**Hand-over after the visit to a regional network operator**

The operator ends outdoor fibre cables in small equipment rooms and patches them there. It wants a one-unit (1U) fibre distribution frame for 19-inch racks. We expect to sell 3,000 a year.

**Rack**
- IEC 60297, 1U: 482.6 mm over the mounting flanges, M6 holes 465.1 by 31.75 mm apart, height at most 43.65 mm. The body with its screw heads passes a 450 mm opening.
- Depth at most 350 mm overall. Mass at most 3.5 kg, as one person holds it while screwing it in.
- Some cabinets need the patch cords to leave ahead of the rack rails, others behind them.

**Patching**
- 24 SC simplex or LC duplex adapters, bought by the customer. Finished openings 13.0 to 13.3 by 9.5 to 9.8 mm; M2 screws 18 mm apart along the long side.
- A plug takes about 20 N. At 40 N on any port the mounting may give 0.5 mm.
- 70 mm free ahead of the adapters' mounting face with the front closed. Twelve duplex cords leave on each side.
- Cords are changed from the front aisle with other frames directly above and below, by bare hand, with no loose fasteners. Splicing is done before mounting.

**Cables and splices**
- Two cables up to 12 mm thick, from behind, with strength members up to 3 mm. Each must hold a 100 N pull. Metal members are earthed to the rack.
- 24 heat-shrink splice sleeves, 2.4 to 3 mm thick and 40 to 60 mm long. LC customers must be able to go to 48 later in the same frame.
- Stored fibre bends at no less than 30 mm radius.

**Surroundings:** dry rooms, -10 to +60 °C, no sealing asked.

**Cost and maker:** factory cost below 30 euros. The maker is a sheet-metal enclosure shop. It will pay for small tools, but not for a press tool the size of the case. One person assembles with hand screwdrivers.

# The design

## What 1U and 3.5 kg leave

The case is 430 mm wide and 305 mm deep. In height, the cover's underside lies at 41.8 mm and its top at 42.8 mm. Four coats of 0.07 mm lie in that stack, so it measures 43.08 mm when painted. A case 0.5 mm higher would pass by only 0.07 mm, which scatter in folding or coating can use up. The ears are 42.6 mm high, so one screwed on 0.2 mm out of level stands out by only 0.1 mm.

The sheet is 1 mm mild steel. Base and cover together weigh about 2.6 kg; in 1.5 mm they would weigh 3.9 kg and break the mass limit alone. Aluminium would save mass that the brief doesn't need, at a higher material price.

The loads are 100 N rearward on each cable, 40 N on any port, and the frame's own weight on its ears. The last isn't worked out yet; the ears' bends and M3 screws must be checked before release.

## Opening a box with no headroom

Frames sit at a 44.45 mm pitch, so less than 1.5 mm is free above the case.

| Way in | At the brief's limits | Result |
|---|---|---|
| Drawer in a fixed case | two runners to buy, and the spliced cables move at every opening | loses on cost and on care of the fibre |
| Lift-off lid and hinged front door | the lid can't lift in the rack, so the door is an extra piece with its own hinge and catch | loses on cost |
| Top and front in one piece, drawn forwards | one sheet, one fastener; also bares the tray on the bench | chosen |

The cover lies on 10 mm flanges along the side walls. Its rear end steps down 2.7 mm into a tongue that runs under these flanges, with 0.7 mm play above and at each side. Closed, the tongue lies under a lip on the rear wall. A small shelf below the lip has a ramp that lifts a sagging tongue. After 11 mm of travel the tongue is clear of the lip, and the flanges guide it the rest of the way.

One bought captive M3 thumb screw holds the front. Its tip leaves the nut after 2.8 mm, or 5.6 turns, and a spring lifts it 0.4 mm clear. The screw floats 0.75 mm radially to find the nut.

## Twenty-four ports in one row

Lying down, adapters with screws 18 mm apart need 24 × 18 = 432 mm, and the walls are 428 mm apart. Two upright rows need over 36 mm between the outer screws, before heads and folds, and the panel is only 37 mm high. Two lying rows of twelve would fit, but each plug would have another directly above or below it. One upright row, at a pitch of 16 mm and 377.8 mm over the openings, leaves the top and bottom of every plug free for finger and thumb.

The panel is a 1.5 mm steel channel, screwed to a bracket at each end. As a free beam with 40 N at its middle, it gives F·L³/(48·E·I) = 40 × 409³/(48 × 206,000 × 585) = 0.47 mm, before the 6.2 mm bridges between ports are counted. That uses up the allowance, so a screw through the floor holds its foot at mid-span.

The panel face lies 91 mm behind the front. Cords leave through a 54 by 36 mm window in each side wall, which ends 84 mm behind the front. The ears fit flush with the front or 119 mm back; set back, they leave the windows ahead of the rails. The ear then covers a bracket screw, so the bracket screws are countersunk.

## Two cables that may be pulled

The rear wall is 360 mm wide, which leaves a 34 mm opening at each corner. With no sealing asked, grommets would only add cost. A tie through two wall slots straps the sheath to the wall.

A strap alone would let the core creep through the sheath, so the strength member gets its own post. Its cross hole lies 6.3 mm from the wall, about as far out as the centre of a 12 mm cable. A clamp screw presses the member against the tip of the post's fixing screw. That tip stands in the hole, which is 4.2 mm wide so that 3.4 mm stay free; a 3.5 mm hole would leave 3.05 mm, and a fixing screw on the long side would use that up. With friction of 0.15 on two faces, 100 N needs 333 N of clamping; 0.5 N·m on M4 gives about 625 N.

Without help from preload, the fixing screw bends at its head by 100 × 7.5 / 3.04 = 247 MPa. A class 4.8 screw yields at about 320 MPa. A toothed washer keeps the post from turning and earths it to a bare pad on the wall.

## Twenty-four splices, then forty-eight

Twenty-four sleeves side by side at 4.5 mm take 108 mm, more than the 100.6 mm between the tray's long rails. End to end, two 60 mm sleeves need 120 mm, and the fibre guides leave about 95 mm. So twelve lie in the tray and twelve above them in a holder that swings up past centre.

For 48, a second identical tray hinges onto the first. Buyers of 24 don't pay for it. A cover tongue that runs true passes about 0.9 mm above its highest point; one that sags further can catch on it. The hinge pins sit only 1.6 mm above the tray's underside for this; at 2 mm, the lugs would leave 0.55 mm.

The tray is an oval with corners of 31.3 mm inner radius, because the round at their foot takes 0.75 mm of it. The fibre guides have an outer radius of 32 mm, about a centre 31.3 mm from the end wall. A small coil laid inside them then has room for a radius of 30.2 mm; guides of 30 mm, 4 mm nearer the ends, would bend it at 28. The tray's two screws clamp washers onto steel standoffs, so the screws stay tight even if the plastic creeps.

## Pieces at 3,000 a year

| Piece | Material | Process | What it asks of the shape |
|---|---|---|---|
| Base, cover | steel DC01, 1 mm, powder | turret punch, brake | reliefs at bends; edges brushed while flat; threads and earth pads masked |
| Adapter panel | DC01, 1.5 mm, powder | turret punch, brake | one tool for all ports, cut oversize for the coat |
| Panel bracket, rack ear | DC01, 1.5 and 2 mm, powder | progressive die, worthwhile at 6,000 each | one shape for both sides |
| Tongue rest | DC01, 1 mm | laser, brake, spot weld | holes that fit pegs in the rear wall |
| Post | steel 11SMnPb30, nickel | turned, cross-drilled, tapped | round, with drilled holes |
| Tray, holder | ABS | injection moulding | draft; a window or a slide for each overhang |
| Lid, labels | PET film | steel-rule die | plain outlines |

Bought parts are the captive screw, the clinch nut, two standoffs, screws and washers.

## Putting it together

1. Weld the tongue rest into the base; press in nut and standoffs; flare the captive screw into the cover; mask and coat.
2. Screw the panel to the floor, then a bracket and a cable post, with its clamp screw, to each wall.
3. Screw the panel to the brackets.
4. Screw down the tray, snap in the holder, tuck in the lid, stick on the labels.
5. Slide on the cover. Pack the ears loose with their screws and washers.

## Check against the hand-over

| Target | Verdict |
|---|---|
| Height 43.65 mm | met only at nominal sizes, where the case measures 43.08 and each ear 42.74. Four coats of 0.1 mm add 0.12, and an ear at the end of its 0.2 mm play adds 0.1, which makes 43.30 and leaves 0.35 mm for the brake. It holds 0.3, but a flange 1° open adds 10 × sin 1° = 0.17, so the wall must come down or that angle be held closer |
| 482.6 mm; holes 465.1 by 31.75 mm | met, ears drawn to these sizes with 10 by 6.8 mm slots |
| 450 mm opening | met, 439.6 mm over the ear screws |
| Depth 350 mm | met, 313.5 mm with the knob |
| Mass 3.5 kg | met as delivered, about 3 kg; adapters, pigtails and a second tray must share the 0.5 kg left, and are to be weighed |
| Cords ahead of or behind the rails | met, two ear positions |
| 24 openings | met, 13.06 by 9.66 mm coated, with holes for thread-forming M2 screws 18 mm apart; coats up to 0.1 mm thick still pass, but then leave no room for scatter in punching |
| 0.5 mm give at 40 N | to be tested; estimate 0.25 mm at the middle |
| 70 mm ahead of the panel | met, 86 mm at the thumb screw's tip |
| Twelve duplex cords a side | met, window 54 by 36 mm; cords of 3 by 6 mm take 216 of its 1,890 mm² |
| Bare hands, front aisle, nothing loose | met for opening, which needs about 310 mm of free aisle; the reach to a plug among crowded cords is to be tested |
| Two 12 mm cables | met, openings 34 mm wide |
| Members to 3 mm | met, 3.4 mm free at nominal sizes; a fixing screw 0.24 mm too long, the most its standard allows, leaves 3.16 |
| 100 N pull | to be tested, above all the grip on glass-fibre rods |
| Earthing | to be tested; it depends on masked pads and toothed washers. The pads aren't in the model yet, and the ears need them at the rails too |
| 24 sleeves, later 48 | met for 24; with the second tray, the room under a sagging tongue is to be tested, as is the spring fingers' grip after years at 60 °C |
| 30 mm fibre radius | met in the tray, not shown for slack outside it; 31.3 - 0.75 = 30.55 at the foot of the oval's ends, 32 - 0.1 = 31.9 at the tops of the guides, and 32 - 1.4 - 0.4 = 30.2 for a small coil laid inside them, past their thickness and the round at their foot |
| -10 to +60 °C | to be tested |
| 30 euros | not costed; material, shop time, tools and bought parts must be priced first; served by the single cover, thin mild steel, turret punching, and ears and brackets that fit both sides |
| Small tools, hand screwdrivers | met; base and cover are cut and folded on turret punch and brake, with no press tool of their size, and all screws but the thumb screw have a cross recess |

Trade-offs I accept: splices can't be reached in a full rack, so the frame must come out on its four M6 screws. One of the points still open: the floor round the tray has no spools for slack, and the base must gain some guide that keeps it to 30 mm. The open corners and windows let dust in.

design.py (build123d, millimetres) builds the pieces and their assembly, and ends with product, the parts list, where each made piece names the folder of its shop programs.

FILE: design.py
"""1U rack fibre distribution frame: 24 ports, one splice tray, sliding cover with a captive thumb screw."""
from math import asin, degrees, radians, tan

from build123d import *


# Sheet metal. Every bend has an inside radius of one thickness.
T, BRACKET_T, PANEL_T, EAR_T = 1, 1.5, 1.5, 2
RELIEF, RELIEF_DEPTH = 1, 2.5  # a slit beside each bend that ends inside the blank
CORNER = 3
EDGE_BREAK = 0.2  # base and cover, too large to tumble, are brushed flat before folding

# Base. With its cover and powder it stays under 43.65, the panel height of IEC 60297 / EIA-310, 1U
WIDTH, DEPTH, WALL_H = 430, 305, 41.8  # leaves room for scatter in folding and coating
HEIGHT = WALL_H + T
SIDE, MID = WIDTH / 2, HEIGHT / 2
FLANGE, FLANGE_Y = 10, 9
REAR_W, REAR_H, LIP = 360, 42.3, 13  # the open corners beside the rear wall are the cable entries
SILL_W, SILL_H, SILL_Y = 408, 14, 2  # narrower, so that the brake's punch passes between the flanges
WINDOW, WINDOW_AT, WINDOW_R = (54, 36), (57, WALL_H / 2), 8
TIE_SLOT, TIE_SLOTS = (32, 4), [(256, 14.5), (256, 24.5)]
TIE_HOLE, TIE_HOLES = 4, [(180, 18), (187, 11)]
EAR_HOLES, EAR_SETBACK = [(9, MID), (19, MID - 13.5), (19, MID + 13.5)], 119
EAR_TAPS = [(y + back, z) for back in (0, EAR_SETBACK) for y, z in EAR_HOLES]
COLLAR_H = 1.1  # tapped M3, inside the wall
REST_W, REST_L = 26, 14
REST_H, RAMP_L, RAMP = 18, 5, 20  # its leg, and the lead-in that lifts a sagging tongue
PEG_D, PEG_H, PEG_HOLE, PEG_X, PEG_DROP = 3, 0.5, 3.2, 9, 13  # two half-shears in the rear wall locate it for welding

# Fasteners
M3, M4, PITCH = 3, 4, 0.5
M2_PILOT, M3_CLEAR, M4_CLEAR = 1.8, 3.4, 4.5
PAN_HEAD = {M3: (5.6, 2.4), M4: (8, 3.1)}
SUNK_HEAD, SUNK_HOLE, SUNK_MOUTH, SUNK_L = 5.5, 4.1, 3.9, 5  # the thread's mouth clears the head, so that the head clamps the base
WASHER, TOOTHED = (3.2, 7, 0.5), {M3: (3.2, 6, 0.4), M4: (4.3, 8, 0.5)}  # ISO 7089 and DIN 6797 A: bore, outside, thickness
CLINCH_HOLE, CLINCH_BODY, CLINCH_SHANK, STANDOFF_H = 4.2, (6.3, 1.5), 0.9, 5  # self-clinching nut, and standoffs so low that the cover's tongue clears a second tray

# Cover. The ends of its tongue run under the flanges and between the walls, which are its rails
COVER_W, COVER_D, TONGUE_END = WIDTH - 1, 287.5, 303  # it passes between the ears
SIDE_PLAY, LIFT_PLAY, REST_PLAY, LEAD_IN = 0.7, 0.7, 0.6, 5  # room for powder and the brake's scatter, and the tongue's cut corners
STEP = 2 * T + LIFT_PLAY
JOGGLE = 30  # degrees; a gentle step, which clears the brake's die
NECK_W, TONGUE_W = WIDTH - 2 * (FLANGE + T), WIDTH - 2 * (T + SIDE_PLAY)
JOGGLE_Y = COVER_D + 1.5 * T * tan(radians(JOGGLE / 2))
JOGGLE_END = JOGGLE_Y + STEP / tan(radians(JOGGLE))
TONGUE_Y, REST_Z = JOGGLE_END + T, WALL_H - STEP - REST_PLAY

# Captive panel screw, a bought unit with its spring inside
KNOB_Z, KNOB_D, KNOB_L, KNOB_SLOT, KNOB_CHAMFER, KNURL, FERRULE_L = 8, 10.5, 4.5, (1, 1.2), 0.4, (40, 0.25), 4
SHANK_D, RIM_D, FLOAT, THREAD_L, LIFT = 6.4, 8, 0.75, 2.9, 3.2
STEM = FERRULE_L + SILL_Y  # from the knob to the sill

# Adapter panel. Ports: SC simplex / LC duplex adapter footprint, 9.65 x 13.05 when coated, thread-forming M2 at 18
PANEL_Y, PANEL_W, PANEL_H = 91, 424, 37  # it stands on the floor, and the tongue passes over it
PANEL_Z = T + PANEL_H / 2
PANEL_FLANGE, PANEL_FOOT = 7, 12
FOOT_SCREW, PANEL_COLLAR = 8, 1.3  # behind the face, a screw through the floor takes the push of the plugs at mid-span
PORTS, PORT_PITCH, PORT, PORT_SCREWS = 24, 16, (9.8, 13.2), 18
PANEL_SCREW_X, PANEL_SLOT, PANEL_SLOT_X = 204.5, (8, 4), 206
BRACKET_Z, BRACKET_SCREWS = 20, (101, 121)
BRACKET_H, BRACKET_LEG, BRACKET_FOOT, BRACKET_COLLAR, PILOT_HOLE = 16, 32.5, 16, 1.3, 3
BRACKET_Y = PANEL_Y + PANEL_T
LEG_HOLES, FOOT_HOLE = [y - BRACKET_Y for y in BRACKET_SCREWS], SIDE - T - PANEL_SCREW_X

# Strength member post. A toothed washer under it keeps it from turning, and earths it to the wall
POST_AT, POST_D, POST_L = (187, 24.5), 9, 16
POST_X = SIDE - T - TOOTHED[M4][2]
ROD_HOLE, ROD_AT, ANVIL_L = 4.2, 5.8, 6  # the tip of the wall's screw stands in the cross hole as the anvil
CLAMP_L, CLAMP_GAP, CLAMP_OPEN, CLAMP_PITCH = 12, 1, 3, 0.7

# Rack ears, packed loose with their screws and a toothed washer each, which earths the case to the rack: IEC 60297 / EIA-310, 1U
RACK_W, RACK_HOLES, EAR_H, EAR_SLOT, EAR_LEG = 482.6, (465.1, 31.75), 42.6, (10, 6.8), 26

# Splice tray, about the middle of its underside
TRAY_Y, TRAY_L, TRAY_W, TRAY_R, TRAY_H = 210, 220, 84, 33, 15
FLOOR, WALL, RIB, DRAFT, ROOT_R, PLAY = 1.5, 1.7, 1.4, 0.8, 0.4, 0.2
WALL_R, WALL_DRAFT = FLOOR / 2, 1  # the round at the foot of the tall walls, and their draft
DECK_L, DECK_W, RAIL_L, OPENING = 173, 104, 163, 114
RISE, FOOT_D, FOOT_AT = STANDOFF_H - T - FLOOR, 3.5, (58, 48)  # six feet leave room under it for the ties
TRAY_TIES = [(43, 48.8, 5.5, 2), (43, 44.5, 5.5, 3), (83.3, 51.3, 3.4, 2), (83.3, 46.5, 3.4, 3), (83.3, 42.8, 3.4, 1.4)]  # x, y, length, width
DIVIDER, DIVIDER_AT, DIVIDER_H = 24, (69, 46.5), 9.5
TAB_X, TAB_L, TAB_ROOT, TAB_TIP, TAB_Z, TAB_T = 63, 15.5, 10, 8, 10.8, 1.5
LID_NIB, CHANNEL_NIB, BARB = (1.2, 4), (1.5, 5.5), (1, 3)  # reach, width
NIB_X, NIB_H, NIB_ROOT, NIB_LAND = 75, 2, 1.2, 0.4
SHUT_OFF, LAP, BITE = 3, 0.3, 0.4  # a floor window narrows by 3 degrees, passes its tab's edge, and cuts into the wall for draft
TRAY_SCREWS, BOSS_D, BOSS_H = 146, 10.5, 9.5
BOSS_BORE, BOSS_HOLE = 7.4, 4.7  # the standoff reaches through the floor, and the washer is tightened on its steel
GUIDE_X, GUIDE_R, GUIDE_ARC, GUIDE_STEP = 77, 32, 13, 30  # a coil of 30 radius fits inside them too
LUG_X, LUG_T, LUG_R, CRADLE, CRADLE_H, CATCH_W, CATCH_T = 78, 3, 3.3, (9, 6), 4.5, 18, 1.2  # hinge and catch for a second tray
PIN_Y, PIN_Z, PIN_D, PIN_FLAT = DECK_W / 2 + PLAY + LUG_R, 1.6, 3.5, 2.3  # low, so that the cover's tongue clears a second tray's lugs
CATCH_Z, CATCH_BAR, NUB_W, NUB_REACH, NUB_H = 10, 2, 9, 0.9, 2.5
LUG_FACE, LUG_Z = LUG_X - LUG_T / 2, PIN_Z + LUG_R + PLAY

# A comb for twelve splice sleeves, 2.4 to 3 across and 40 to 60 long
SLEEVES, SLEEVE_PITCH, COMB_Y, COMB_L, COMB_H = 12, 4.5, -2, 44, 4.5
BAY, BAY_X = (15.5, 57.5), 10.25  # two windows, in which the fingers spring
FINGER_X, FINGER_L, FINGER_T, FINGER_H, FINGER_BACK = 2, 14.5, 1.05, 4.2, 0.1
JAW_L, JAW_T, JAW_TOP, JAW_Z, THROAT = 3, 1.5, 0.6, 2.6, 1.9  # the lip on a finger's tip, and the gap that it leaves

# Splice holder, lid and labels
HINGE_Y, HINGE_Z, HINGE_D, HINGE_L = 35.5, 2 * FLOOR + COMB_H, 3, 42
HOOK_X, HOOK_W, BARB_X, BARB_Z, CHEEK_L, END_STOP = 16, 11, 18.6, HINGE_Z + HINGE_D / 2 + PLAY, 15.5, 3
HOOK_HOLE, HOOK_HOLE_Y = (10, 3), 41.5
HOLDER_W, HOLDER_NECK, HOLDER_OPEN = 63, 32, 141  # open, it leans on the rear rail
LID_T, LID_GAP, LID_HOLE, LID_Z = 0.5, 0.3, 18, TAB_Z + TAB_T
LID = (TRAY_L - 2 * (WALL + LID_GAP), TRAY_W - 2 * (WALL + LID_GAP), TRAY_R - WALL - LID_GAP)
LABEL_T, ROUTE_LABEL, ROUTE_LABEL_Y, PORT_LABEL, PORT_LABEL_Y = 0.2, (106, 73), -3, (205, 39), 25

UP = (Align.CENTER, Align.CENTER, Align.MIN)
DOWN = (Align.CENTER, Align.CENTER, Align.MAX)


def folded(plane, t, *corners):
    """The section of a folded sheet, from the corners of its middle line."""
    with BuildSketch(plane) as section:
        with BuildLine():
            FilletPolyline(*corners, radius=1.5 * t)
        trace(line_width=t)
    return section.sketch


def edges_at(part, along, across, at):
    """The edges that run along one axis and lie at this place on another."""
    return part.edges().filter_by(along).filter_by_position(across, at - 0.01, at + 0.01)


def cut_edges(part, shortest):
    """The edges of a thin blank's outline, windows and slots, on both sides of the sheet."""
    rims = [face for face in part.faces().filter_by(GeomType.PLANE) if 2 * face.area < T * face.outer_wire().length]
    return [edge for rim in rims for edge in rim.edges().filter_by(GeomType.LINE) if edge.length > shortest]


def make_base():
    m = T / 2
    wall = Plane.YZ.offset(SIDE)
    with BuildPart() as base:
        # Right half: floor, side wall and flange
        extrude(folded(Plane.XZ.offset(-T), T, (0, m), (SIDE - m, m), (SIDE - m, WALL_H - m), (SIDE - FLANGE, WALL_H - m)), T - DEPTH)
        with Locations((SIDE, 0, WALL_H)):
            Box(FLANGE, FLANGE_Y, RELIEF_DEPTH, align=(Align.MAX, Align.MIN, Align.MAX), mode=Mode.SUBTRACT)
        fillet(edges_at(base, Axis.Z, Axis.X, SIDE - FLANGE), CORNER)
        with BuildSketch(wall):  # the wall's nose stays flat, and stops the cover
            with Locations((T, WALL_H)):
                Rectangle(FLANGE_Y - RELIEF - T, RELIEF_DEPTH, align=(Align.MIN, Align.MAX))
            chamfer(vertices().group_by(Axis.X)[0].sort_by(Axis.Y)[-1], T)
        extrude(amount=-T)

        # Front sill and rear wall with its lip, each between reliefs
        with BuildSketch():
            Rectangle(SILL_W / 2 + RELIEF, SILL_Y + RELIEF_DEPTH, align=Align.MIN)
            with Locations((0, DEPTH - RELIEF_DEPTH)):
                Rectangle(REAR_W / 2 + RELIEF, RELIEF_DEPTH, align=Align.MIN)
        extrude(amount=T, mode=Mode.SUBTRACT)
        extrude(folded(Plane.YZ, T, (SILL_Y + RELIEF_DEPTH, m), (SILL_Y + m, m), (SILL_Y + m, SILL_H)), SILL_W / 2, dir=(1, 0, 0))
        extrude(folded(Plane.YZ, T, (DEPTH - RELIEF_DEPTH, m), (DEPTH - m, m), (DEPTH - m, REAR_H - m), (DEPTH - LIP, REAR_H - m)), REAR_W / 2, dir=(1, 0, 0))
        fillet([edges_at(base, Axis.Z, Axis.Y, DEPTH - LIP).sort_by(Axis.X)[-1], edges_at(base, Axis.Y, Axis.Z, SILL_H).sort_by(Axis.X)[-1]], CORNER)

        # Side wall: cord window, tie slots, tapped collars for the ear, screw holes
        with BuildSketch(wall.offset(-T)):
            with Locations(*EAR_TAPS):
                Circle((M3 + T) / 2)
        extrude(amount=-COLLAR_H)
        with BuildSketch(wall):
            with Locations(WINDOW_AT):
                RectangleRounded(*WINDOW, WINDOW_R)
            with Locations(*TIE_SLOTS):
                SlotOverall(*TIE_SLOT)
            with Locations(*TIE_HOLES):
                Circle(TIE_HOLE / 2)
            with Locations(*EAR_TAPS):
                Circle(M3 / 2)
            with Locations(POST_AT):
                Circle(M4_CLEAR / 2)
        extrude(amount=-T - COLLAR_H, mode=Mode.SUBTRACT)
        chamfer([edge for edge in base.edges().group_by(Axis.X)[-1] if edge.is_closed], EDGE_BREAK)  # the holes' outer mouths
        with Locations(wall), Locations(*[(y, BRACKET_Z) for y in BRACKET_SCREWS]):
            CounterSinkHole(SUNK_HOLE / 2, SUNK_HEAD / 2, depth=T, counter_sink_angle=90)
        mirror(about=Plane.YZ)

        # Seats of the two standoffs and the clinch nut
        with Locations((0, TRAY_Y)), GridLocations(TRAY_SCREWS, 0, 2, 1):
            Hole(CLINCH_HOLE / 2, T)
        with Locations(Plane.XZ.offset(-SILL_Y)), Locations((0, KNOB_Z)):
            Hole(CLINCH_HOLE / 2, T)

        # The panel's middle screw, and the pegs for the tongue rest
        with Locations(Location((0, PANEL_Y + FOOT_SCREW, 0), (180, 0, 0))):
            CounterSinkHole(SUNK_HOLE / 2, SUNK_HEAD / 2, depth=T, counter_sink_angle=90)
        with Locations(Plane.XZ.offset(-DEPTH)), Locations((0, REST_Z - PEG_DROP)), GridLocations(2 * PEG_X, 0, 2, 1):
            Cylinder(PEG_D / 2, T + PEG_H, align=UP)
            Cylinder(PEG_D / 2, PEG_H, align=UP, mode=Mode.SUBTRACT)
        chamfer(cut_edges(base, T + EDGE_BREAK), EDGE_BREAK)
    return base.part


def make_tongue_rest():
    """A shelf under the middle of the rear lip: the cover's tongue enters between them."""
    m = T / 2
    with BuildPart() as rest:
        extrude(folded(Plane.YZ, T, (-REST_L, -m - RAMP_L * tan(radians(RAMP))), (RAMP_L - REST_L, -m), (-m, -m), (-m, -REST_H)), REST_W / 2, both=True)
        fillet(rest.edges().filter_by(Plane.YZ).sort_by(Axis.Y)[:2], CORNER)
        with Locations(Plane.XZ), Locations((0, -PEG_DROP)), GridLocations(2 * PEG_X, 0, 2, 1):
            Hole(PEG_HOLE / 2, T)
    return rest.part


def make_cover():
    m = T / 2
    top = HEIGHT - m
    with BuildPart() as cover:
        extrude(folded(Plane.YZ, T, (m, 0), (m, top), (COVER_D, top)), COVER_W / 2, both=True)
        fillet(edges_at(cover, Axis.Y, Axis.Z, 0) + edges_at(cover, Axis.Z, Axis.Y, COVER_D), CORNER)
        # The neck steps down between the flanges; the tongue goes under them, and under the lip
        extrude(folded(Plane.YZ, T, (COVER_D - T, top), (JOGGLE_Y, top), (JOGGLE_END, top - STEP), (TONGUE_Y, top - STEP)), NECK_W / 2, both=True)
        with Locations((0, TONGUE_Y, top - STEP)):
            Box(TONGUE_W, TONGUE_END - TONGUE_Y, T, align=(Align.CENTER, Align.MIN, Align.CENTER))
        chamfer(edges_at(cover, Axis.Z, Axis.Y, TONGUE_END), LEAD_IN)
        with Locations(Plane.XZ), Locations((0, KNOB_Z)):
            Hole(SHANK_D / 2, T)
        chamfer(cut_edges(cover, 2 * CORNER), EDGE_BREAK)
    return cover.part


def make_adapter_panel():
    """About the middle of its front face."""
    m = PANEL_T / 2
    edge = PANEL_H / 2 - m
    with BuildPart() as panel:
        extrude(folded(Plane.YZ, PANEL_T, (PANEL_FLANGE, edge), (m, edge), (m, -edge), (PANEL_FOOT, -edge)), PANEL_W / 2, both=True)
        with BuildSketch(Plane.XZ):
            with GridLocations(PORT_PITCH, 0, PORTS, 1):
                Rectangle(*PORT)
            with GridLocations(PORT_PITCH, PORT_SCREWS, PORTS, 2):
                Circle(M2_PILOT / 2)
            with Locations((0, BRACKET_Z - PANEL_Z)), GridLocations(2 * PANEL_SLOT_X, 0, 2, 1):
                SlotOverall(*PANEL_SLOT)
        extrude(amount=-PANEL_T, mode=Mode.SUBTRACT)
        with Locations(Location((0, FOOT_SCREW, -PANEL_H / 2), (180, 0, 0))):  # a tapped collar
            Cylinder((M3 + PANEL_T) / 2, PANEL_T + PANEL_COLLAR, align=DOWN)
            CounterSinkHole(M3 / 2, SUNK_MOUTH / 2, depth=PANEL_T + PANEL_COLLAR, counter_sink_angle=90)
    return panel.part


def make_panel_bracket():
    """About its heel: the leg lies on the side wall, the foot behind the panel. Its three threads are in drawn collars."""
    m = BRACKET_T / 2
    with BuildPart() as bracket:
        extrude(folded(Plane.XY, BRACKET_T, (-BRACKET_FOOT, m), (-m, m), (-m, BRACKET_LEG)), BRACKET_H / 2, both=True)
        fillet(edges_at(bracket, Axis.Y, Axis.X, -BRACKET_FOOT) + edges_at(bracket, Axis.X, Axis.Y, BRACKET_LEG), CORNER)
        collar, through = (M3 + BRACKET_T) / 2, BRACKET_T + BRACKET_COLLAR
        with Locations(Plane.YZ), Locations(*[(y, 0) for y in LEG_HOLES]):
            Cylinder(collar, through, align=DOWN)
            CounterSinkHole(M3 / 2, SUNK_MOUTH / 2, depth=through, counter_sink_angle=90)
        with Locations(Plane.XZ), Locations((-FOOT_HOLE, 0)):
            Cylinder(collar, through, align=DOWN)
            Hole(M3 / 2, through)
        with Locations(Plane.YZ), Locations((sum(LEG_HOLES) / 2, 0)):  # for the die's pilot
            Hole(PILOT_HOLE / 2, BRACKET_T)
    return bracket.part


def make_rack_ear():
    """About the front corner of the case, at half height; turned over, it fits the left side."""
    m = EAR_T / 2
    reach = RACK_W / 2 - SIDE
    with BuildPart() as ear:
        extrude(folded(Plane.XY, EAR_T, (reach, m), (m, m), (m, EAR_LEG)), EAR_H / 2, both=True)
        fillet(edges_at(ear, Axis.Y, Axis.X, reach) + edges_at(ear, Axis.X, Axis.Y, EAR_LEG), CORNER)
        with BuildSketch(Plane.XZ):
            with Locations((RACK_HOLES[0] / 2 - SIDE, 0)), GridLocations(0, RACK_HOLES[1], 1, 2):
                SlotOverall(*EAR_SLOT)
        extrude(amount=-EAR_T, mode=Mode.SUBTRACT)
        with Locations(Plane.YZ), Locations(*[(y, z - MID) for y, z in EAR_HOLES]):
            Hole(M3_CLEAR / 2, EAR_T)
    return ear.part


def make_ferrule():
    """The fixed part of the captive screw. Its rim is flared behind the cover and bears on the sill; the screw floats in its bore."""
    with BuildPart() as ferrule:
        Cylinder(KNOB_D / 2, FERRULE_L, align=UP)
        Cylinder(SHANK_D / 2, T, align=DOWN)
        with Locations((0, 0, -T)):
            Cylinder(RIM_D / 2, SILL_Y - T, align=DOWN)
        chamfer(ferrule.edges().group_by(Axis.Z)[0] + ferrule.edges().group_by(Axis.Z)[-1], KNOB_CHAMFER / 2)
        Hole(M3 / 2 + FLOAT)
    return ferrule.part


def make_thumb_screw():
    """Its moving part: a knurled, slotted knob on an M3 screw."""
    with BuildPart() as screw:
        Cylinder(KNOB_D / 2, KNOB_L, align=UP)
        Cylinder(M3 / 2, STEM + THREAD_L, align=DOWN)
        chamfer(screw.edges().group_by(Axis.Z)[0] + screw.edges().group_by(Axis.Z)[-1], KNOB_CHAMFER)
        with BuildSketch(), PolarLocations(KNOB_D / 2, KNURL[0]):
            RegularPolygon(KNURL[1], 4)
        extrude(amount=KNOB_L, mode=Mode.SUBTRACT)
        with Locations((0, 0, KNOB_L)):
            Box(2 * KNOB_D, *KNOB_SLOT, align=DOWN, mode=Mode.SUBTRACT)
    return screw.part


def make_post():
    """Tapped M4 right through. The cable's strength member is clamped in the cross hole, between the tips of the two screws."""
    with BuildPart() as post:
        Cylinder(POST_D / 2, POST_L, align=UP)
        chamfer(post.edges().filter_by(GeomType.CIRCLE), KNOB_CHAMFER)
        Hole(M4 / 2)
        with Locations(Plane.XZ), Locations((0, ROD_AT)):
            Hole(ROD_HOLE / 2)
    return post.part


def tray_tabs():
    """Where the six tabs leave the oval wall, each pointing along its own x."""
    end, side = TRAY_L / 2 - WALL, TRAY_W / 2 - WALL
    return [Location((s * end, 0), 90 + 90 * s) for s in (-1, 1)] + [Location((x, s * side), -90 * s) for x in (-TAB_X, TAB_X) for s in (-1, 1)]


def tray_nibs():
    """Place, reach, width and height of each nib: over the lid, over the entry channels, over the hinge bar."""
    walls = (DECK_W / 2 - WALL, DIVIDER_AT[1] - RIB / 2)
    return ([(place, *LID_NIB, TRAY_H - NIB_H) for place in tray_tabs()]
            + [(Location((x, s * y), -90 * s), *CHANNEL_NIB, DIVIDER_H - NIB_H) for x in (-NIB_X, NIB_X) for y in walls for s in (-1, 1)]
            + [(Location((x, HINGE_Y + HINGE_D / 2 + PLAY), -90), *BARB, BARB_Z) for x in (-BARB_X, BARB_X)])


def nib(reach, width, z):
    with BuildPart() as hook:
        with BuildSketch(Plane.XZ):
            Polygon((-NIB_ROOT, z), (reach, z), (reach, z + NIB_LAND), (0, z + NIB_H), (-NIB_ROOT, z + NIB_H), align=None)
        extrude(amount=width / 2, both=True)
    return hook.part

def tab_outline():
    with BuildSketch() as outline:
        tip, half, centre = TAB_TIP / 2, TAB_ROOT / 2, TAB_L - TAB_TIP / 2
        with BuildLine():
            sides = Polyline((centre, tip), (-WALL / 2, half), (-WALL / 2, -half), (centre, -tip))
            TangentArc((centre, -tip), (centre, tip), tangent=sides % 1)
        make_face()
    return outline.sketch


def drafted(x, z):
    """The plane across x that passes here, and leans toward +x by the draft."""
    return Plane((x, 0, z), z_dir=(1, 0, -tan(radians(DRAFT))))


def room_under(outline, height):
    """The room under a tab or nib that points along x from its wall."""
    with BuildPart() as room:
        with BuildSketch():
            add(outline)
            offset(amount=LAP + height * tan(radians(SHUT_OFF)), kind=Kind.INTERSECTION)
        extrude(amount=height, taper=SHUT_OFF)
        split(bisect_by=drafted(-BITE, 0))
    return room.part

def tray_windows():
    """The room under each tab, nib and finger, open through the floor so that the tray draws straight from its mould."""
    rooms = [place * room_under(tab_outline(), TAB_Z) for place in tray_tabs()]
    rooms += [place * room_under(Face.make_rect(2 * reach, width), z) for place, reach, width, z in tray_nibs()]
    with BuildPart() as windows:
        add(rooms)
        add(comb_windows().moved(Location((0, COMB_Y, FLOOR))))
    return windows.part


def comb_ribs():
    """Three rows of ribs part the splice sleeves and back them."""
    with BuildPart() as ribs:
        with BuildSketch():
            with GridLocations(0, SLEEVE_PITCH, 1, SLEEVES + 1):
                Rectangle(COMB_L, RIB)
            with GridLocations(2 * BAY_X, 0, 2, 1):
                Rectangle(BAY[0] - 2 * BITE, BAY[1], mode=Mode.SUBTRACT)
        extrude(amount=COMB_H, taper=DRAFT)
    return ribs.part


def comb_windows():
    with BuildPart() as windows:
        with BuildSketch(Plane.XY.offset(-FLOOR)), GridLocations(2 * BAY_X, 0, 2, 1):
            Rectangle(*BAY)
        extrude(amount=FLOOR + JAW_Z, taper=SHUT_OFF)
    return windows.part


def comb_fingers():
    """Two spring fingers slant into each slot from its middle rib. Their lips press the sleeve down, and against the next ribs."""
    lean = (FLOOR + JAW_Z) * tan(radians(DRAFT))
    slant = degrees(asin((SLEEVE_PITCH - THROAT - JAW_T - FINGER_BACK) / FINGER_L))
    with BuildPart() as finger:
        with BuildSketch(Plane.YZ):
            Polygon((lean, -FLOOR), (FINGER_T - lean, -FLOOR), (FINGER_T, JAW_Z), (0, JAW_Z), align=None)
        extrude(amount=FINGER_L)
        with BuildSketch(Plane.YZ.offset(FINGER_L)):
            Polygon((FINGER_T - lean, 0), (JAW_T, JAW_Z), (JAW_TOP, FINGER_H), (lean, FINGER_H), (0, JAW_Z), align=None)
        extrude(amount=-JAW_L)
    with BuildPart() as fingers:
        with Locations((FINGER_X, FINGER_BACK - (SLEEVE_PITCH + RIB) / 2)), GridLocations(0, SLEEVE_PITCH, 1, SLEEVES):
            add(finger.part, rotation=(0, 0, slant))
        mirror(about=Plane.YZ)
    return fingers.part


def tray_stacking():
    """A second tray's flatted pins drop into the lugs while it stands upright; folded down, its nub snaps into the catch."""
    rail, root, eye = DECK_W / 2, (DECK_W - WALL) / 2, TRAY_H + PIN_Z
    back, top = -rail - PLAY, TRAY_H + NUB_H + PLAY + CATCH_BAR
    with BuildPart() as stacking:
        with BuildSketch(Plane.YZ.offset(LUG_FACE)):  # lug
            Polygon((root, LUG_Z), (PIN_Y + LUG_R, LUG_Z), (PIN_Y + LUG_R, eye), (PIN_Y - LUG_R, eye), (PIN_Y - LUG_R, TRAY_H), (root, TRAY_H), align=None)
            with Locations((PIN_Y, eye)):
                Circle(LUG_R)
                Circle((PIN_D + PLAY) / 2, mode=Mode.SUBTRACT)
                Rectangle(PIN_FLAT + PLAY, LUG_R, align=(Align.CENTER, Align.MIN), mode=Mode.SUBTRACT)
        extrude(amount=LUG_T)
        split(bisect_by=drafted(LUG_FACE, LUG_Z))
        with BuildSketch(Plane.YZ.offset(LUG_FACE - PLAY - RIB / 2)), Locations((PIN_Y, PIN_Z)):  # pin
            Circle(PIN_D / 2)
            Rectangle(PIN_D, PIN_FLAT, mode=Mode.INTERSECT)
        extrude(amount=RIB / 2 + LUG_T)
        with BuildSketch(), Locations((LUG_FACE - PLAY, root)):  # the cradle that carries it
            Rectangle(CRADLE[0], CRADLE[1] + WALL / 2, align=(Align.MAX, Align.MIN))
        extrude(amount=CRADLE_H, taper=DRAFT)
        with BuildSketch(Plane.XY.offset(FLOOR)), Locations((LUG_FACE - PLAY - RIB, root)):
            Rectangle(CRADLE[0] - 2 * RIB, CRADLE[1] + WALL / 2 - RIB, align=(Align.MAX, Align.MIN))
        extrude(amount=CRADLE_H, mode=Mode.SUBTRACT)
        mirror(about=Plane.YZ)

        with BuildSketch(Plane.YZ):  # catch
            Polygon((back - CATCH_T, CATCH_Z), (-root, CATCH_Z), (-root, TRAY_H), (back, TRAY_H), (back, top), (back - CATCH_T, top), align=None)
        extrude(amount=CATCH_W / 2, both=True)
        with Locations((0, back, TRAY_H)):
            Box(NUB_W + 4 * PLAY, 2 * CATCH_T, NUB_H + PLAY, align=UP, mode=Mode.SUBTRACT)
        with BuildSketch(Plane.YZ):  # nub
            Polygon((-rail, 0), (-root, 0), (-root, NUB_H), (-rail - NUB_REACH, NUB_H), (-rail - NUB_REACH, NUB_H - NIB_LAND), align=None)
        extrude(amount=NUB_W / 2, both=True)
    return stacking.part


def roots(part, z):
    """The edges round the ribs and bosses that stand free on the floor at this height."""
    floors = part.faces().filter_by(Plane.XY).filter_by_position(Axis.Z, z - 0.01, z + 0.01)
    return [edge for floor in floors for island in floor.inner_wires() for edge in island.edges()]


def make_splice_tray():
    deck, comb = Plane.XY.offset(FLOOR), Location((0, COMB_Y, FLOOR))
    behind = (Align.CENTER, Align.MIN)
    bar, gap = HINGE_D / 2 + PLAY, HOLDER_NECK + 4 * PLAY
    with BuildPart() as tray:
        with BuildSketch():  # floor
            RectangleRounded(TRAY_L, TRAY_W, TRAY_R)
            Rectangle(DECK_L, DECK_W)
        extrude(amount=FLOOR)

        with BuildSketch(deck):  # oval ends and long rails
            RectangleRounded(TRAY_L, TRAY_W, TRAY_R)
            offset(amount=-WALL, mode=Mode.SUBTRACT)
            Rectangle(OPENING, TRAY_W, mode=Mode.SUBTRACT)
            with GridLocations(0, DECK_W - WALL, 1, 2):
                Rectangle(RAIL_L, WALL)
        extrude(amount=TRAY_H - FLOOR, taper=WALL_DRAFT)
        fillet([edge for edge in tray.edges().group_by(Axis.Z)[2] if edge.is_interior], WALL_R)

        with BuildSketch(deck):  # dividers of the entry channels, fibre guides, cheeks of the hinge
            with GridLocations(2 * DIVIDER_AT[0], 2 * DIVIDER_AT[1], 2, 2):
                Rectangle(DIVIDER, RIB)
            with BuildLine(mode=Mode.PRIVATE):
                guide = CenterArc((0, 0), GUIDE_R - RIB / 2, -GUIDE_ARC / 2, GUIDE_ARC)
            with PolarLocations(GUIDE_X, 2), PolarLocations(0, 2, 180 - GUIDE_STEP, 4 * GUIDE_STEP):
                SlotArc(guide.edge(), RIB)
            with Locations((0, HINGE_Y - bar - RIB)), GridLocations(gap + CHEEK_L, 0, 2, 1):
                Rectangle(CHEEK_L, RIB, align=behind)
        extrude(amount=DIVIDER_H - FLOOR, taper=DRAFT)
        with BuildSketch(deck):  # spring hooks behind the hinge bar
            with Locations((0, HINGE_Y + bar)), GridLocations(2 * HOOK_X, 0, 2, 1):
                Rectangle(HOOK_W, RIB, align=behind)
        extrude(amount=BARB_Z - FLOOR, taper=DRAFT)
        with Locations((0, HINGE_Y + bar, HINGE_Z)):  # room for the open holder's neck
            Box(gap, 2 * RIB, HINGE_D, align=UP, mode=Mode.SUBTRACT)
        with BuildSketch(deck):  # seat under the hinge bar
            with Locations((0, HINGE_Y)):
                Rectangle(2 * HOOK_X - HOOK_W - 2 * WALL, RIB)
        extrude(amount=COMB_H, taper=DRAFT)
        add(comb_ribs().moved(comb))

        with BuildSketch(deck):  # screw bosses
            with GridLocations(TRAY_SCREWS, 0, 2, 1):
                Circle(BOSS_D / 2)
        extrude(amount=BOSS_H - FLOOR, taper=DRAFT)
        fillet(roots(tray, FLOOR), ROOT_R)
        with BuildSketch(deck):  # a stop at each end of the hinge bar
            with Locations((0, HINGE_Y - bar - RIB / 2)), GridLocations(HINGE_L + 2 * PLAY + RIB, 0, 2, 1):
                Rectangle(RIB, END_STOP, align=behind)
        extrude(amount=DIVIDER_H - FLOOR - NIB_LAND, taper=DRAFT)
        with BuildSketch():  # feet, and a sleeve round each standoff
            with GridLocations(FOOT_AT[0], 2 * FOOT_AT[1], 3, 2):
                Circle(FOOT_D / 2)
            with GridLocations(TRAY_SCREWS, 0, 2, 1):
                Circle(BOSS_HOLE / 2 + RIB)
        extrude(amount=-RISE, taper=DRAFT)
        with BuildSketch(deck), GridLocations(TRAY_SCREWS, 0, 2, 1):  # wells for the screws and their washers
            Circle(BOSS_BORE / 2)
        extrude(amount=BOSS_H - FLOOR, taper=-DRAFT, mode=Mode.SUBTRACT)
        with GridLocations(TRAY_SCREWS, 0, 2, 1):
            Hole(BOSS_HOLE / 2)

        with BuildSketch():  # holes for ties, and behind the hooks
            for x, y, length, width in TRAY_TIES:
                with GridLocations(2 * x, 2 * y, 2, 2):
                    Rectangle(length, width)
            with Locations((0, HOOK_HOLE_Y)), GridLocations(2 * HOOK_X, 0, 2, 1):
                Rectangle(*HOOK_HOLE)
        extrude(amount=FLOOR + WALL_R, mode=Mode.SUBTRACT)

        with BuildSketch(Plane.XY.offset(TAB_Z)):  # tabs keep the loops down and carry the lid
            with Locations(*tray_tabs()):
                add(tab_outline())
        extrude(amount=TAB_T)
        add([place * nib(reach, width, z) for place, reach, width, z in tray_nibs()])
        add(tray_windows(), mode=Mode.SUBTRACT)
        add(comb_fingers().moved(comb))
        add(tray_stacking())
    return tray.part


def make_splice_holder():
    """The upper row of twelve splices, about its hinge bar."""
    comb = Location((0, COMB_Y - HINGE_Y))
    with BuildPart() as holder:
        with BuildSketch():  # plate and comb lie under the label
            with Locations(comb):
                RectangleRounded(COMB_L + 2 * CORNER, HOLDER_W, CORNER / 2)
            Rectangle(HOLDER_NECK, HINGE_Y, align=(Align.CENTER, Align.MAX))
        extrude(amount=-FLOOR)
        Cylinder(HINGE_D / 2, HINGE_L, rotation=(0, 90, 0))
        add(comb_ribs().moved(comb))
        fillet(roots(holder, 0), ROOT_R)
        add(comb_windows().moved(comb), mode=Mode.SUBTRACT)
        add(comb_fingers().moved(comb))
    return holder.part


def make_tray_lid():
    with BuildPart() as lid:
        with BuildSketch():
            RectangleRounded(*LID)
            with GridLocations(TRAY_SCREWS, 0, 2, 1):
                Circle(LID_HOLE / 2, mode=Mode.SUBTRACT)
        extrude(amount=LID_T)
    return lid.part


def make_route_label():
    with BuildPart() as label:
        Box(*ROUTE_LABEL, LABEL_T, align=UP)
    return label.part


def make_port_label():
    with BuildPart() as label:
        Box(*PORT_LABEL, LABEL_T, align=UP)
    return label.part


def cross_recess(d):
    with BuildPart() as recess:
        with BuildSketch():
            Rectangle(d, d / 4)
            Rectangle(d / 4, d)
        extrude(amount=-d / 2)
        Cone(d / 6, d / 2, d / 2, align=DOWN, mode=Mode.INTERSECT)
    return recess.part


def make_pan_screw(d, length):
    """ISO 7045"""
    across, high = PAN_HEAD[d]
    with BuildPart() as screw:
        Cylinder(across / 2, high, align=UP)
        fillet(screw.edges().group_by(Axis.Z)[-1], high / 2)
        Cylinder(d / 2, length, align=DOWN)
        add(cross_recess(d).moved(Location((0, 0, high))), mode=Mode.SUBTRACT)
    return screw.part


def make_sunk_screw():
    # A small-head chassis screw, drawn without the rim of its head
    with BuildPart() as screw:
        Cone(M3 / 2, SUNK_HEAD / 2, (SUNK_HEAD - M3) / 2, align=DOWN)
        Cylinder(M3 / 2, SUNK_L, align=DOWN)
        add(cross_recess(M3), mode=Mode.SUBTRACT)
    return screw.part


def make_washer(bore, outside, t, teeth=0):
    with BuildPart() as washer:
        Cylinder(outside / 2, t, align=UP)
        Hole(bore / 2)
        if teeth:  # drawn pressed flat
            with PolarLocations(outside / 2, teeth):
                Box((outside - bore) / 2, outside / teeth, t, align=UP, mode=Mode.SUBTRACT)
    return washer.part


def make_clinch_nut():
    with BuildPart() as nut:
        Cylinder(CLINCH_BODY[0] / 2, CLINCH_BODY[1], align=UP)
        Cylinder(CLINCH_HOLE / 2, CLINCH_SHANK, align=DOWN)
        Hole(M3 / 2)
    return nut.part


def make_standoff():
    with BuildPart() as standoff:
        Cylinder(CLINCH_HOLE / 2, STANDOFF_H, align=UP)
        Hole(M3 / 2)
    return standoff.part


if __name__ == "__main__":
    FRONT, REAR = (90, 0, 0), (-90, 0, 0)  # turn a piece's z to the front or the rear
    SIDES = (1, -1)  # right, left
    TRAY_Z = T + RISE
    TRAY = Location((0, TRAY_Y, TRAY_Z))
    bracket, post, ear, standoff = make_panel_bracket(), make_post(), make_rack_ear(), make_standoff()
    sunk_screw, m3x5 = make_sunk_screw(), make_pan_screw(M3, 5)
    post_screw, clamp_screw = make_pan_screw(M4, ANVIL_L), make_pan_screw(M4, CLAMP_L)
    washer, post_washer, ear_washer = make_washer(*WASHER), make_washer(*TOOTHED[M4], 8), make_washer(*TOOTHED[M3], 6)
    CLAMP_X = POST_X - POST_L - CLAMP_GAP

    assembly = Compound(children=[
        Location((0, 0, 0)) * make_base(),  # Base-1
        Location((0, DEPTH - T, REST_Z)) * make_tongue_rest(),  # Tongue rest-1
        Location((0, SILL_Y + T, KNOB_Z), REAR) * make_clinch_nut(),  # Clinch nut-1
        *[Location((s * TRAY_SCREWS / 2, TRAY_Y, 0)) * standoff for s in SIDES],  # Standoff
        *[Location((s * (SIDE - T), BRACKET_Y, BRACKET_Z), (0, 90 - 90 * s, 0)) * bracket for s in SIDES],  # Panel bracket
        *[Location((s * SIDE, y, BRACKET_Z), (0, 90 * s, 0)) * sunk_screw for s in SIDES for y in BRACKET_SCREWS],  # Bracket screw
        Location((0, PANEL_Y, PANEL_Z)) * make_adapter_panel(),  # Adapter panel-1
        *[Location((s * PANEL_SCREW_X, PANEL_Y, BRACKET_Z), FRONT) * m3x5 for s in SIDES],  # Panel screw
        Location((0, PANEL_Y + FOOT_SCREW, 0), (180, 0, 0)) * sunk_screw,  # Floor screw-1
        *[Location((s * POST_X, *POST_AT), (0, -90 * s, 0)) * post for s in SIDES],  # Strength member post
        *[Location((s * POST_X, *POST_AT), (0, 90 * s, 0)) * post_washer for s in SIDES],  # Post washer
        *[Location((s * SIDE, *POST_AT), (0, 90 * s, 0)) * post_screw for s in SIDES],  # Post screw
        *[Location((s * CLAMP_X, *POST_AT), (0, -90 * s, 0)) * clamp_screw for s in SIDES],  # Clamp screw
        TRAY * make_splice_tray(),  # Splice tray-1
        *[Location((s * TRAY_SCREWS / 2, TRAY_Y, STANDOFF_H)) * washer for s in SIDES],  # Tray washer
        *[Location((s * TRAY_SCREWS / 2, TRAY_Y, STANDOFF_H + WASHER[2])) * m3x5 for s in SIDES],  # Tray screw
        TRAY * Location((0, HINGE_Y, HINGE_Z)) * make_splice_holder(),  # Splice holder-1
        TRAY * Location((0, 0, LID_Z)) * make_tray_lid(),  # Tray lid-1
        TRAY * Location((0, ROUTE_LABEL_Y, LID_Z + LID_T)) * make_route_label(),  # Route label-1
        Location((0, PORT_LABEL_Y, T)) * make_port_label(),  # Port label-1
        Location((0, 0, 0)) * make_cover(),  # Cover-1
        Location((0, 0, KNOB_Z), FRONT) * make_ferrule(),  # Ferrule-1
        Location((0, -FERRULE_L, KNOB_Z), (90, 0, 45)) * make_thumb_screw(),  # Thumb screw-1
        *[Location((s * EAR_H, DEPTH + 8, 0), (0, -90, 0)) * ear for s in SIDES],  # Rack ear
        *[Location((x, DEPTH + y, PAN_HEAD[M3][1]), (180, 0, 0)) * m3x5 for x in (-10, 0, 10) for y in (15, 25)],  # Ear screw
        *[Location((s * 5, DEPTH + 33, 0)) * ear_washer for s in SIDES],  # Ear washer
    ])

    GREY = "#c9cacc paint"
    UNDONE, CLAMP_TURN = 360 * LIFT / PITCH, 360 / CLAMP_PITCH
    OUT, LID_UP = DEPTH + 15, 90
    KIT = ["Rack ear-1", "Rack ear-2", "Ear washer-1", "Ear washer-2", *[f"Ear screw-{n}" for n in range(1, 7)]]
    BAR = [0, TRAY_Y + HINGE_Y, TRAY_Z + HINGE_Z]
    CLAMP_SHUT = SIDE - ANVIL_L - CLAMP_X - CLAMP_L
    CAPTIVE = {"bought": f"captive panel screw M3, flare-in, spring-loaded, float {FLOAT}", "material": "steel"}
    SUNK = {"bought": f"countersunk cross screw M3x{SUNK_L}, head {SUNK_HEAD}", "material": "steel", "finish": "zinc steel", "grams": 0.4,
            "threads": [{"male": True, "d": M3, "pitch": PITCH, "from": [0, 0, (M3 - SUNK_HEAD) / 2], "to": [0, 0, -SUNK_L]}]}
    product = {
        "name": "1U rack fibre distribution frame",
        "yearly": 3000,
        "pieces": {
            "Base": {"folder": "base", "material": "steel DC01", "finish": GREY},
            "Tongue rest": {"folder": "tongue_rest", "material": "steel DC01", "finish": GREY},
            "Cover": {"folder": "cover", "material": "steel DC01", "finish": GREY},
            "Adapter panel": {"folder": "adapter_panel", "material": "steel DC01", "finish": GREY},
            "Panel bracket": {"folder": "panel_bracket", "material": "steel DC01", "finish": GREY},
            "Rack ear": {"folder": "rack_ear", "material": "steel DC01", "finish": GREY},
            "Strength member post": {"folder": "post", "material": "free-cutting steel 11SMnPb30", "finish": "nickel"},
            "Splice tray": {"folder": "splice_tray", "material": "ABS", "finish": "white plastic"},
            "Splice holder": {"folder": "splice_holder", "material": "ABS", "finish": "black plastic"},
            "Tray lid": {"folder": "tray_lid", "material": "PET", "finish": "clear", "flexible": True},
            "Route label": {"folder": "route_label", "material": "PET", "finish": "white plastic"},
            "Port label": {"folder": "port_label", "material": "PET", "finish": "white plastic"},
            "Clinch nut": {"bought": "CLINCH M3"},
            "Standoff": {"bought": f"STANDOFF M3x{STANDOFF_H}"},
            "Ferrule": {**CAPTIVE, "finish": GREY, "grams": 2.5, "set": True},
            "Thumb screw": {**CAPTIVE, "finish": "nickel", "grams": 3.5,
                            "threads": [{"male": True, "d": M3, "pitch": PITCH, "from": [0, 0, -FERRULE_L], "to": [0, 0, -STEM - THREAD_L]}]},
            "Bracket screw": SUNK,
            "Floor screw": SUNK,
            "Tray washer": {"bought": "ISO7089 M3"},
            "Post washer": {"bought": "toothed lock washer DIN 6797 A 4.3", "material": "spring steel", "finish": "zinc steel", "grams": 0.1},
            "Ear washer": {"bought": "toothed lock washer DIN 6797 A 3.2", "material": "spring steel", "finish": "zinc steel", "grams": 0.05},
            "Panel screw": {"bought": "ISO7045 M3x5"},
            "Tray screw": {"bought": "ISO7045 M3x5"},
            "Ear screw": {"bought": "ISO7045 M3x5"},
            "Post screw": {"bought": f"ISO7045 M4x{ANVIL_L}"},
            "Clamp screw": {"bought": f"ISO7045 M4x{CLAMP_L}"},
        },
        "bodies": {
            "frame": ["Base-1"],
            "cover": ["Cover-1", "Ferrule-1"],
            "knob": ["Thumb screw-1"],
            "lid": ["Tray lid-1", "Route label-1"],
            "holder": ["Splice holder-1"],
            **{f"clamp {n}": [f"Clamp screw-{n}"] for n in (1, 2)},
        },
        "joins": [
            ["Tongue rest-1", "Base-1", "weld"],  # two spot welds, before coating
            ["Clinch nut-1", "Base-1", "press"],  # nut and standoffs are self-clinching: the sheet flows into their grooves, before coating
            ["Standoff-1", "Base-1", "press"],
            ["Standoff-2", "Base-1", "press"],
            ["Ferrule-1", "Cover-1", "stake"],  # flared on bare metal, then coated with the knob capped
            ["Route label-1", "Tray lid-1", "glue"],  # self-adhesive
            ["Port label-1", "Base-1", "glue"],
            ["Splice holder-1", "Splice tray-1", "snap"],
            ["Tray lid-1", "Splice tray-1", "snap"],
        ],

        "joints": [
            {"name": "cover", "type": "slide", "on": "frame", "moves": "cover", "at": [0, 0, WALL_H], "axis": [0, -1, 0], "range": [0, OUT],
             "comes_out": True, "after": {"knob.turn": UNDONE}},
            {"name": "knob", "type": "turn-slide", "on": "cover", "moves": "knob", "at": [0, 0, KNOB_Z], "axis": [0, -1, 0], "range": {"turn": [0, UNDONE], "slide": [0, LIFT]}},
            {"name": "lid", "type": "slide", "on": "frame", "moves": "lid", "at": [0, TRAY_Y, TRAY_Z + LID_Z], "axis": [0, 0, 1], "range": [0, LID_UP],
             "loose": True, "after": {"knob.turn": UNDONE, "cover": OUT}},  # it is bowed past its six nibs, then lifted
            {"name": "holder", "type": "hinge", "on": "frame", "moves": "holder", "at": BAR, "axis": [-1, 0, 0], "range": [0, HOLDER_OPEN],
             "after": {"knob.turn": UNDONE, "cover": OUT, "lid": LID_UP}},
            *[{"name": f"clamp {n}", "type": "screw", "on": "frame", "moves": f"clamp {n}", "at": [s * CLAMP_X, *POST_AT], "axis": [-s, 0, 0],
               "pitch": CLAMP_PITCH, "range": [-CLAMP_SHUT * CLAMP_TURN, CLAMP_L * CLAMP_TURN], "comes_out": True,
               "after": {"knob.turn": UNDONE, "cover": OUT}} for n, s in enumerate(SIDES, 1)],
        ],
        "stops": [
            {"joint": "cover", "at": 0, "between": ["Cover-1", "Base-1"]},
            {"joint": "knob.slide", "at": 0, "between": ["Thumb screw-1", "Ferrule-1"]},
            {"joint": "holder", "at": 0, "between": ["Splice holder-1", "Splice tray-1"]},
            {"joint": "holder", "at": HOLDER_OPEN, "between": ["Splice holder-1", "Splice tray-1"]},
        ],
        # The nut lets go 0.4 before the end of the lift, and the spring does the rest
        "couples": [{"follows": "knob.slide", "drive": "knob.turn", "ratio": PITCH / 360, "between": ["Thumb screw-1", "Clinch nut-1"]}],
        "beside": KIT,

        "order": [
            {"put": ["Base-1"]},
            {"put": ["Tongue rest-1"], "path": [[0, -30, 0], [0, 0, 40]]},
            {"put": ["Clinch nut-1"], "path": [[0, 10, 0], [0, 0, 50]]},
            {"put": ["Standoff-1", "Standoff-2"], "from": [0, 0, -1], "travel": 15},
            {"put": ["Adapter panel-1"], "turn": {"at": [0, PANEL_Y, T], "axis": [1, 0, 0], "angle": 90}, "path": [[0, -10, 0], [0, 0, 20], [0, -PANEL_Y, 0]]},
            {"put": ["Floor screw-1"], "from": [0, 0, -1], "travel": 15},
            *[step for n, s in enumerate(SIDES, 1) for step in (
                {"put": [f"Panel bracket-{n}"], "path": [[-20 * s, 10, 0], [0, 0, 50]]},
                {"put": [f"Bracket screw-{2 * n - 1}", f"Bracket screw-{2 * n}"], "from": [s, 0, 0], "travel": 15},
                {"put": [f"Post washer-{n}"], "path": [[-20 * s, 0, 0], [0, 0, 50]]},
                {"put": [f"Strength member post-{n}"], "path": [[-20 * s, 0, 0], [0, 0, 50]]},
                {"put": [f"Post screw-{n}"], "from": [s, 0, 0], "travel": 15},
                {"put": [f"Clamp screw-{n}"], "path": [[-15 * s, 0, 0], [0, 0, 50]]})],
            {"put": ["Panel screw-1", "Panel screw-2"], "from": [0, -1, 0], "travel": PANEL_Y + 15},
            {"put": ["Splice tray-1"], "from": [0, 0, 1], "travel": 50},
            {"put": ["Tray washer-1", "Tray washer-2"], "from": [0, 0, 1], "travel": 50},
            {"put": ["Tray screw-1", "Tray screw-2"], "from": [0, 0, 1], "travel": 50},
            {"put": ["Splice holder-1"], "from": [0, 0, 1], "travel": 50},
            {"put": ["Tray lid-1"], "from": [0, 0, 1], "travel": 50},
            {"put": ["Route label-1", "Port label-1"], "from": [0, 0, 1], "travel": 50},
            {"group": "cover", "steps": [{"put": ["Cover-1"]}, {"put": ["Ferrule-1", "Thumb screw-1"], "from": [0, -1, 0], "travel": 20}]},
            {"put": ["@cover"], "from": [0, -1, 0], "travel": OUT},
            {"put": KIT, "from": [0, 0, 1], "travel": 50},
        ],
        "show": [
            {"move": {"knob.turn": UNDONE}, "seconds": 1},
            {"move": {"cover": OUT}, "seconds": 1.3},
            {"move": {"lid": LID_UP, "clamp 1": CLAMP_OPEN * CLAMP_TURN, "clamp 2": CLAMP_OPEN * CLAMP_TURN}, "seconds": 0.6},
            {"move": {"holder": HOLDER_OPEN}, "seconds": 0.8},
            {"move": {"holder": 0}, "seconds": 0.6},
            {"move": {"lid": 0, "clamp 1": 0, "clamp 2": 0}, "seconds": 0.5},
            {"move": {"cover": 0}, "seconds": 1},
            {"move": {"knob.turn": 0}, "seconds": 0.7},
        ],
        "spec": {
            "size": [None, None, 43], "grams": 2940, "watts": 0,
            "mates": [["Rack ear-1", "rack 19 1U"]],  # they lie loose, as sold, and mate once the installer has screwed them on
            "loads": [{"on": f"Strength member post-{n}", "newtons": 100, "way": [0, 1, 0]} for n in (1, 2)]
            + [{"on": "Adapter panel-1", "newtons": 40, "way": [0, 1, 0], "at": [0, PANEL_Y, PANEL_Z]}],  # a cable's pull; twice the force of a plug
            # What comes out in service is the cover; the frame stays in the rack, on four M6 screws
            "swap": {"pull": [0, -1, 0], "grip": "Thumb screw-1", "release": "knob", "tools": False, "undo": ["Thumb screw-1"]},
        },
    }
